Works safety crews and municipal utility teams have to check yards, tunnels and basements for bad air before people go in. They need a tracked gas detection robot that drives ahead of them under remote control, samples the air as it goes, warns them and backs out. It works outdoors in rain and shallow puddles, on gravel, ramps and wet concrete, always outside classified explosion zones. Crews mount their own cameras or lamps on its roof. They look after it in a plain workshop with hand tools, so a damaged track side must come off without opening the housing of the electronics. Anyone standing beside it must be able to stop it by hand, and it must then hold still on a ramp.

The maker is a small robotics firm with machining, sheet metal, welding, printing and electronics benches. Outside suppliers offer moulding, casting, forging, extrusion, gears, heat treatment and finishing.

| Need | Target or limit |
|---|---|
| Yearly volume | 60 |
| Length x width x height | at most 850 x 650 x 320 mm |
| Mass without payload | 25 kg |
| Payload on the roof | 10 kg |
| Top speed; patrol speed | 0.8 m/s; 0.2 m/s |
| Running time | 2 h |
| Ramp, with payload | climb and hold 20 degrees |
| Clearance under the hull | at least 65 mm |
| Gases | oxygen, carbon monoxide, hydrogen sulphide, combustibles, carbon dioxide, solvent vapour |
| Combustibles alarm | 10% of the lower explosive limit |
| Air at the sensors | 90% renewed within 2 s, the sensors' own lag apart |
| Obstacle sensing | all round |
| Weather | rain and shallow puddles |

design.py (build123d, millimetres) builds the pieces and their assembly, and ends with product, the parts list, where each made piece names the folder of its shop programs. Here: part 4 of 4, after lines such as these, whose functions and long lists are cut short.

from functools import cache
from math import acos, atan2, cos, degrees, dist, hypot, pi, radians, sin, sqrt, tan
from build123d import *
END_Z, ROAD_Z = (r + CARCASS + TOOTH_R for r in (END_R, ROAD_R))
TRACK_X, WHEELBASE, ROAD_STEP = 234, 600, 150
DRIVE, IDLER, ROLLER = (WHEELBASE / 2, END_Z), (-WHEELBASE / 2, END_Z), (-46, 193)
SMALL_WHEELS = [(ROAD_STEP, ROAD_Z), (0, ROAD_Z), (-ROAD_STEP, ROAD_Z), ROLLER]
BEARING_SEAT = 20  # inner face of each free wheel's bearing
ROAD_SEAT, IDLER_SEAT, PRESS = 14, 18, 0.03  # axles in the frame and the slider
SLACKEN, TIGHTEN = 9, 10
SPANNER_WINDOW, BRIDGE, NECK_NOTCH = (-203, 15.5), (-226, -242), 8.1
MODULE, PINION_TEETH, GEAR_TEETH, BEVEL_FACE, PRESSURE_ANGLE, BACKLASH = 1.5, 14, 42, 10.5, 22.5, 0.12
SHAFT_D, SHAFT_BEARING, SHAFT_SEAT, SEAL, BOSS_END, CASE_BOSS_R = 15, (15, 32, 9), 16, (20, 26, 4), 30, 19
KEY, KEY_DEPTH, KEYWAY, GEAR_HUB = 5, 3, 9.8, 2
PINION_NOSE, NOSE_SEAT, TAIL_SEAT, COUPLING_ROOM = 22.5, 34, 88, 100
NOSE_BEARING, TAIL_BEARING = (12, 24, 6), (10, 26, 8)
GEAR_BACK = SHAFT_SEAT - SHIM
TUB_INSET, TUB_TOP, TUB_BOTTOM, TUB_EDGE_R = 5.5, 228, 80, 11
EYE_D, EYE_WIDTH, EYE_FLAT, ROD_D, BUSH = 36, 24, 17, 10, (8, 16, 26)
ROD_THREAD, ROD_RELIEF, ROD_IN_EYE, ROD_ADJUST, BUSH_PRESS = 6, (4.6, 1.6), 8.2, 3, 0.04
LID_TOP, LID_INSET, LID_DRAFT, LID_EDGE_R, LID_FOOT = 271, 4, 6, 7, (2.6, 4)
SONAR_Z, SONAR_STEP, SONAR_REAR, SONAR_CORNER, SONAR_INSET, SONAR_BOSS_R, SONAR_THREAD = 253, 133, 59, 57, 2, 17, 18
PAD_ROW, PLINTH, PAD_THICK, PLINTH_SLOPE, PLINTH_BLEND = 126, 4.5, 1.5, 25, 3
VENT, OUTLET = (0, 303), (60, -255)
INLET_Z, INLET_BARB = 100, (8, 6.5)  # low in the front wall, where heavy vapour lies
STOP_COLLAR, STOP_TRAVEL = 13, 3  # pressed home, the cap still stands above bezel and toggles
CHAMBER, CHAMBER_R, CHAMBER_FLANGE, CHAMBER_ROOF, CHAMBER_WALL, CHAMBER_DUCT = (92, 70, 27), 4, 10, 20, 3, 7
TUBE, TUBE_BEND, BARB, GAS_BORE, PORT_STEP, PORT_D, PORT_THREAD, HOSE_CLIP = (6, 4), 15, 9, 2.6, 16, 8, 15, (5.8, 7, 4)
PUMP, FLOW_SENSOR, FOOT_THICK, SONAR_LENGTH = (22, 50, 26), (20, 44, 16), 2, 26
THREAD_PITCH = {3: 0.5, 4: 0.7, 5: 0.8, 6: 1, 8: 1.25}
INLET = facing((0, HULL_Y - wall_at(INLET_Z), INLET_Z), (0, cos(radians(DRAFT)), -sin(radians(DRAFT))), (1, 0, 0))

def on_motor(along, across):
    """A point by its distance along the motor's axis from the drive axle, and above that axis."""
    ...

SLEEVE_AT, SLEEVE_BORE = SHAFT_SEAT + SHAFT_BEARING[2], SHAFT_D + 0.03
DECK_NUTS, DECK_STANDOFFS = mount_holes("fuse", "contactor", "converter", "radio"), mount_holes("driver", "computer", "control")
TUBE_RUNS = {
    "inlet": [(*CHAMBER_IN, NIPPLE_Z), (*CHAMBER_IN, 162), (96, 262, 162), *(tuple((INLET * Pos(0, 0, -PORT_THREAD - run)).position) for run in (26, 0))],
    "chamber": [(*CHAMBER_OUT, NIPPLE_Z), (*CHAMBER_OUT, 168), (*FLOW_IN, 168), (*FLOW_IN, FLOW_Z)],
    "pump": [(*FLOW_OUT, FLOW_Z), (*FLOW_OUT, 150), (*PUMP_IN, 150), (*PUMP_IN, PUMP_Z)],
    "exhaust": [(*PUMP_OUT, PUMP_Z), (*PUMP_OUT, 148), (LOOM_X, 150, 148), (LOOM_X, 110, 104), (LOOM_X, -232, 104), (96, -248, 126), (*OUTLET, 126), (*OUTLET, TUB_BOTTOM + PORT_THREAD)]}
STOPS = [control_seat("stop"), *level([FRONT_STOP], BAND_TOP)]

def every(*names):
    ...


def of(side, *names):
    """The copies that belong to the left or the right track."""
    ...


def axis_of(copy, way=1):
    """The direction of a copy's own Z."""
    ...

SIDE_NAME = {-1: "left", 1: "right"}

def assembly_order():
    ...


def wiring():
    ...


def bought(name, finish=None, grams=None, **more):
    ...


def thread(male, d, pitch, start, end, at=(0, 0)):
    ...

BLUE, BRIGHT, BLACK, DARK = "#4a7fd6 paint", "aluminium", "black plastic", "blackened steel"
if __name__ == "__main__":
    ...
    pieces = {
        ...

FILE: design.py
        "Motor driver": bought("dual brushless motor driver 24 V 2 x 15 A, with Hall and encoder inputs, isolated enable input and overvoltage clamp", "orange plastic", 65),
        "Converter": bought("isolated DC-DC converter 24 V to 12 V, 30 W", BRIGHT, 75),
        "Computer": bought("single board computer 12 V 8 W, with gyro", "green plastic", 55),
        "Radio": bought("radio modem 2.4 GHz, 5 V 1 W", BRIGHT, 35),
        "Antenna": bought("external stub antenna 2.4 GHz on a bulkhead connector M6 x 0.75 with sealing ring", BLACK, 6, threads=[thread(True, 6, 0.75, 0, -12)]),
        "Sonar": bought("ultrasonic range sensor M18 x 1, 5 V 20 mA, IP67, with sealing ring", BLACK, 11, threads=[thread(True, SONAR_THREAD, 1, 0, 4 - SONAR_LENGTH)]),
        # gas unit
        "Gas cell": bought("digital gas sensor module 20 x 16.6 with its own front end, 5 V, I2C (one each: O2, CO, H2S, LEL, CO2, VOC)", "yellow plastic", 10),
        "Cell socket": bought("closed pin socket with spring contact, for pins of 1.5", "brass", material="brass C360"),  # its spring is drawn as a plain bore
        "Chamber seal": bought("O-ring 72 x 2, FKM", "black rubber", material="rubber FKM"),
        "Pump": bought("brushless diaphragm gas pump 5 V 1 W, 1 l/min", BLACK, 40),
        "Flow sensor": bought("gas flow sensor 5 V, 0 to 2 l/min", BLACK, 14),
        "Tube nipple": bought("barbed nipple M5 for 4 mm bore, with sealing ring", "stainless steel", threads=[thread(True, 5, 0.8, 0, CHAMBER_ROOF - CHAMBER[2])]),
        "Gas inlet": bought("swivel bulkhead elbow M8 x 1 with two nipples, sealing ring and sintered dust and water filter", "stainless steel", 20, threads=[thread(True, PORT_D, 1, 0, PORT_THREAD)]),
        "Gas outlet": bought("bulkhead nipple M8 x 1 with sealing ring and flat head", "stainless steel", 8, threads=[thread(True, PORT_D, 1, 0, PORT_THREAD)]),
        "Hose clip": bought("ear clip for 6 mm hose", "stainless steel", flexible=True),
        **{f"{run.title()} tube": bought("gas tube 6 x 4, FKM", "black rubber", material="rubber FKM", tube=TUBE[0]) for run in TUBE_RUNS}}

    bodies, joints, couples, stops, drives, wheels = {"hull": []}, [], [], [], [], []
    ACROSS = [1, 0, 0]

    for side, name in SIDE_NAME.items():
        n, x = 1 + (side > 0), side * TRACK_X
        drive, pinion, slider, adjuster = (f"{name} {part}" for part in ("drive wheel", "pinion", "tensioner", "tension screw"))
        bodies[drive] = of(side, "Drive shaft", "Bevel gear", "Mesh shim", "Gear key", "Wheel key", "Shaft bearing inner ring", "Seal sleeve", "Sleeve O-ring",
                           "Drive wheel", "Drive washer", "Drive screw, thread lock")
        bodies[pinion] = of(side, "Bevel pinion", "Nose bearing inner ring", "Tail bearing inner ring", "Pinion shim", "Pinion circlip",
                            "Coupling hub", "Coupling spider", "Coupling key", "Gearmotor shaft")
        bodies[slider] = of(side, "Slider", "Idler axle", "Idler bearing inner ring", "Idler washer", "Idler screw, thread lock")
        bodies[adjuster] = of(side, "Tension screw", "Tension lock nut")
        turns = 360 / THREAD_PITCH[8]
        joints += [
            {"name": drive, "type": "hinge", "on": "hull", "moves": drive, "at": [x, *DRIVE], "axis": ACROSS},
            {"name": pinion, "type": "hinge", "on": "hull", "moves": pinion, "at": [x, *on_motor(TAIL_SEAT, 0)], "axis": axis_of(f"Bevel pinion-{n}")},
            {"name": slider, "type": "slide", "on": "hull", "moves": slider, "at": [x, *IDLER], "axis": [0, 1, 0], "range": [-TIGHTEN, SLACKEN]},
            {"name": adjuster, "type": "hinge", "on": "hull", "moves": adjuster, "at": [x, sum(BRIDGE) / 2, END_Z], "axis": [0, -1, 0], "range": [-TIGHTEN * turns, SLACKEN * turns],
             "holds_by": of(side, "Tension lock nut", "Track frame")}]
        couples += [{"follows": pinion, "drive": drive, "ratio": -side * GEAR_TEETH / PINION_TEETH, "between": of(side, "Bevel pinion", "Bevel gear")},
                    {"follows": slider, "drive": adjuster, "ratio": 1 / turns, "between": of(side, "Slider", "Tension screw")}]
        stops += [{"joint": slider, "at": -TIGHTEN, "between": of(side, "Slider", "End plate")}, {"joint": slider, "at": SLACKEN, "between": of(side, "Slider", "Tension screw")}]
        drives.append({"joint": drive, "by": of(side, "Gearmotor", "Gearmotor shaft"), "rated": 8.5, "peak": 16, "speed": 630, "brake": True})
        wheels.append([drive, *of(side, "Drive wheel")])
        for kind, carrier_body, centres, labels in (("Road", "hull", SMALL_WHEELS, ("front road wheel", "middle road wheel", "rear road wheel", "top roller")), ("Idler", slider, [IDLER], ["idler"])):
            for k, wheel in enumerate(of(side, f"{kind} wheel")):
                half, number = f"{name} {labels[k // 2]}, {('inner', 'outer')[k % 2]} half", wheel.rpartition("-")[2]
                bodies[half] = [wheel, f"{kind} bearing outer ring-{number}", f"{kind} circlip-{number}"]
                joints.append({"name": half, "type": "hinge", "on": carrier_body, "moves": half, "axis": ACROSS,
                               "at": [x + side * (2 * (k % 2) - 1) * (BEARING_SEAT + 6), *centres[k // 2]]})
                couples.append({"follows": half, "drive": drive, "between": [wheel, of(side, "Drive wheel")[k % 2]], "belt": f"Track belt-{n}"})
    for n, name in ((1, "stop"), (2, "front stop")):
        bodies[f"{name} cap"] = [f"Stop cap-{n}"]
        joints.append({"name": name, "type": "slide", "on": "hull", "moves": f"{name} cap", "at": list(STOPS[n - 1].position), "axis": axis_of(f"Stop cap-{n}", -1),
                       "range": [0, STOP_TRAVEL], "holds_by": [f"Stop cap-{n}", f"Stop button-{n}"]})

    def pairs(firsts, seconds, how):
        """Joins each of the first copies to its share of the second."""
        return [[copy, seconds[k * len(seconds) // len(firsts)], how] for k, copy in enumerate(firsts)]

    joins = [
        *pairs(every("Seam band", "Panel bezel", "Cable clip"), every("Tub"), "glue"),
        *pairs(every("Centre pad", "Corner pad", "Side pad", "Sonar ring", "Warning label"), every("Lid"), "glue"),
        *pairs(every("Lamp", "Card reader"), every("Panel plate"), "glue"),
        ["Battery mat-1", "Battery tray-1", "glue"],
        *(join for first, second in (("Road axle", "Track frame"), ("Idler axle", "Slider"), ("Road bearing outer ring", "Road wheel"), ("Idler bearing outer ring", "Idler wheel"),
                                     ("Nose bearing inner ring", "Bevel pinion"), ("Tail bearing inner ring", "Bevel pinion"), ("Brace bush", "Brace eye"))
          for join in pairs(every(first), every(second), "press")),
        *(join for first in ("Shaft bearing outer ring", "Shaft seal") for face, second in enumerate(("Gear case", "Case cover"))
          for join in pairs(every(first)[face::2], every(second), "press")),
        *pairs(every("Clinch nut")[:len(DECK_NUTS)] + every("Standoff")[:len(DECK_STANDOFFS)], every("Board deck"), "press"),
        *pairs(every("Clinch nut")[len(DECK_NUTS):] + every("Standoff")[len(DECK_STANDOFFS):], every("Gas tray"), "press"),
        *pairs(every("Cell socket"), every("Gas board"), "solder"),
        *pairs(every("Hose clip"), every("Exhaust tube"), "clamp"),
        *([f"{run} tube-1", end, "press"] for run, ends in (("Inlet", ("Gas inlet-1", "Tube nipple-1")), ("Chamber", ("Tube nipple-2", "Flow sensor-1")),
                                                            ("Pump", ("Flow sensor-1", "Pump-1")), ("Exhaust", ("Pump-1", "Gas outlet-1"))) for end in ends)]

    product = {
        "name": "tracked gas detection robot",
        "yearly": 60,
        "pieces": pieces,
        "bodies": bodies,
        "joins": joins,
        "joints": joints,
        "couples": couples,
        "stops": stops,
        "drives": drives,
        "rolls": {"along": [0, 1, 0], "wheels": wheels},  # it runs on its belts, which the drive wheels pull round, and steers by their difference
        "tools": [{"on": "Centre pad-3", "at": [0, 0, LID_TOP + PLINTH + PAD_THICK], "payload_kg": 10}],
        "carries": [{"on": every("Corner pad"), "newtons": 100}],
        # Rails. 25.6 V, 25 A peak: battery, 30 A fuse, main switch, contactor, motor driver; battery minus to the driver.
        #   25.6 V, 2 A: main switch, 3 A fuse, control board, and from there the contactor's coil, both brakes, the buzzer and the converter.
        #   29.2 V, 4 A: charge socket, 5 A fuse, the battery's charge input; back by battery minus.
        #   12 V, 2.5 A: converter to the computer, which feeds the radio and the card reader. 5 V, 1 A: control board to the sonar and gas boards.
        # Each gearmotor: one hybrid cable to a keyed plug on the tub's wall; inside, its three phases (6 A rated, 12 A peak), Hall sensors and encoder go to the driver,
        #   and the brake's pair (0.25 A) to the control board.
        # The two stop buttons' contacts, in series on the control board, feed the contactor's coil, the driver's enable input and both spring-applied brakes from the battery's side,
        #   each through a watchdog transistor: button or watchdog cuts the drives and sets the brakes, whatever the motors feed back.
        # Start button, mode switch, buzzer and lamps: control board. Sonars: sonar board. Pump, flow sensor and cells: gas board.
        "cables": wiring(),  # the cores of a multi-core cable are drawn as one
        "tolerances": {
            "Track frame": {"features": [{"at": [*at, 0], "d": ROAD_SEAT, "size": "JS7"} for at in SMALL_WHEELS]},
            "Slider": {"features": [{"at": [0, 0, 0], "d": IDLER_SEAT, "size": "JS7"}]},
            "Brace eye": {"features": [{"at": [0, 0, 5], "d": BUSH[1] - BUSH_PRESS, "size": "JS7"}]},
            "Gear case": {"features": [{"at": [0, SEAL[1] / 2 + 1.5, -SLEEVE_AT], "place": 0.05},
                                       {"at": [TAIL_SEAT + TAIL_BEARING[2] / 2, 0, 0], "d": TAIL_BEARING[1], "size": "H7", "position": 0.05}]},
            "Case cover": {"features": [{"at": [0, SEAL[1] / 2 + 1.5, SLEEVE_AT], "place": 0.05}]},
            "Drive shaft": {"features": [{"at": [0, SHAFT_D / 2 + 1, z], "place": 0.05} for z in (-GEAR_BACK, GEAR_HUB)]},
            **{axle: {"features": [{"at": [(seat + PRESS) / 2, 0, 0], "size": "js6"}]} for axle, seat in (("Road axle", ROAD_SEAT), ("Idler axle", IDLER_SEAT))}},
        "order": assembly_order(),
        "show": [{"move": {"roll": 450}, "seconds": 1.5}, {"light": True, "seconds": 1}, {"move": {"roll": 900}, "seconds": 1.5}, {"light": False, "seconds": 0.5},
                 {"move": {"roll": 0}, "seconds": 2}],
        # It is not built for explosive atmospheres: it patrols outside classified zones, and gives alarm and backs out at 10% of the lower explosive limit.
        # No motor has brushes, and the contactor is sealed. Tube and chamber hold 13 ml, so the sample is 90% new in under 2 s; on patrol the controller keeps
        #   to 0.2 m/s, which is 0.4 m in that time, and the mode switch frees the full 0.8 m/s for the way back over ground that has been measured.
        "spec": {"grams": 25000, "size": [574, 756, 277], "volts": 25.6, "watts": 120, "run_hours": 2, "use": "vehicle, outdoor",
                 "loads": [{"joint": f"{name} drive wheel", "newton_metres": 16} for name in SIDE_NAME.values()],
                 "flows": [{"of": "air", "bar": 0.05, "in": list((INLET * Pos(0, INLET_BARB[0] + BARB - 2, INLET_BARB[1])).position), "out": [*OUTLET, TUB_BOTTOM], "bore": 2}]},
    }
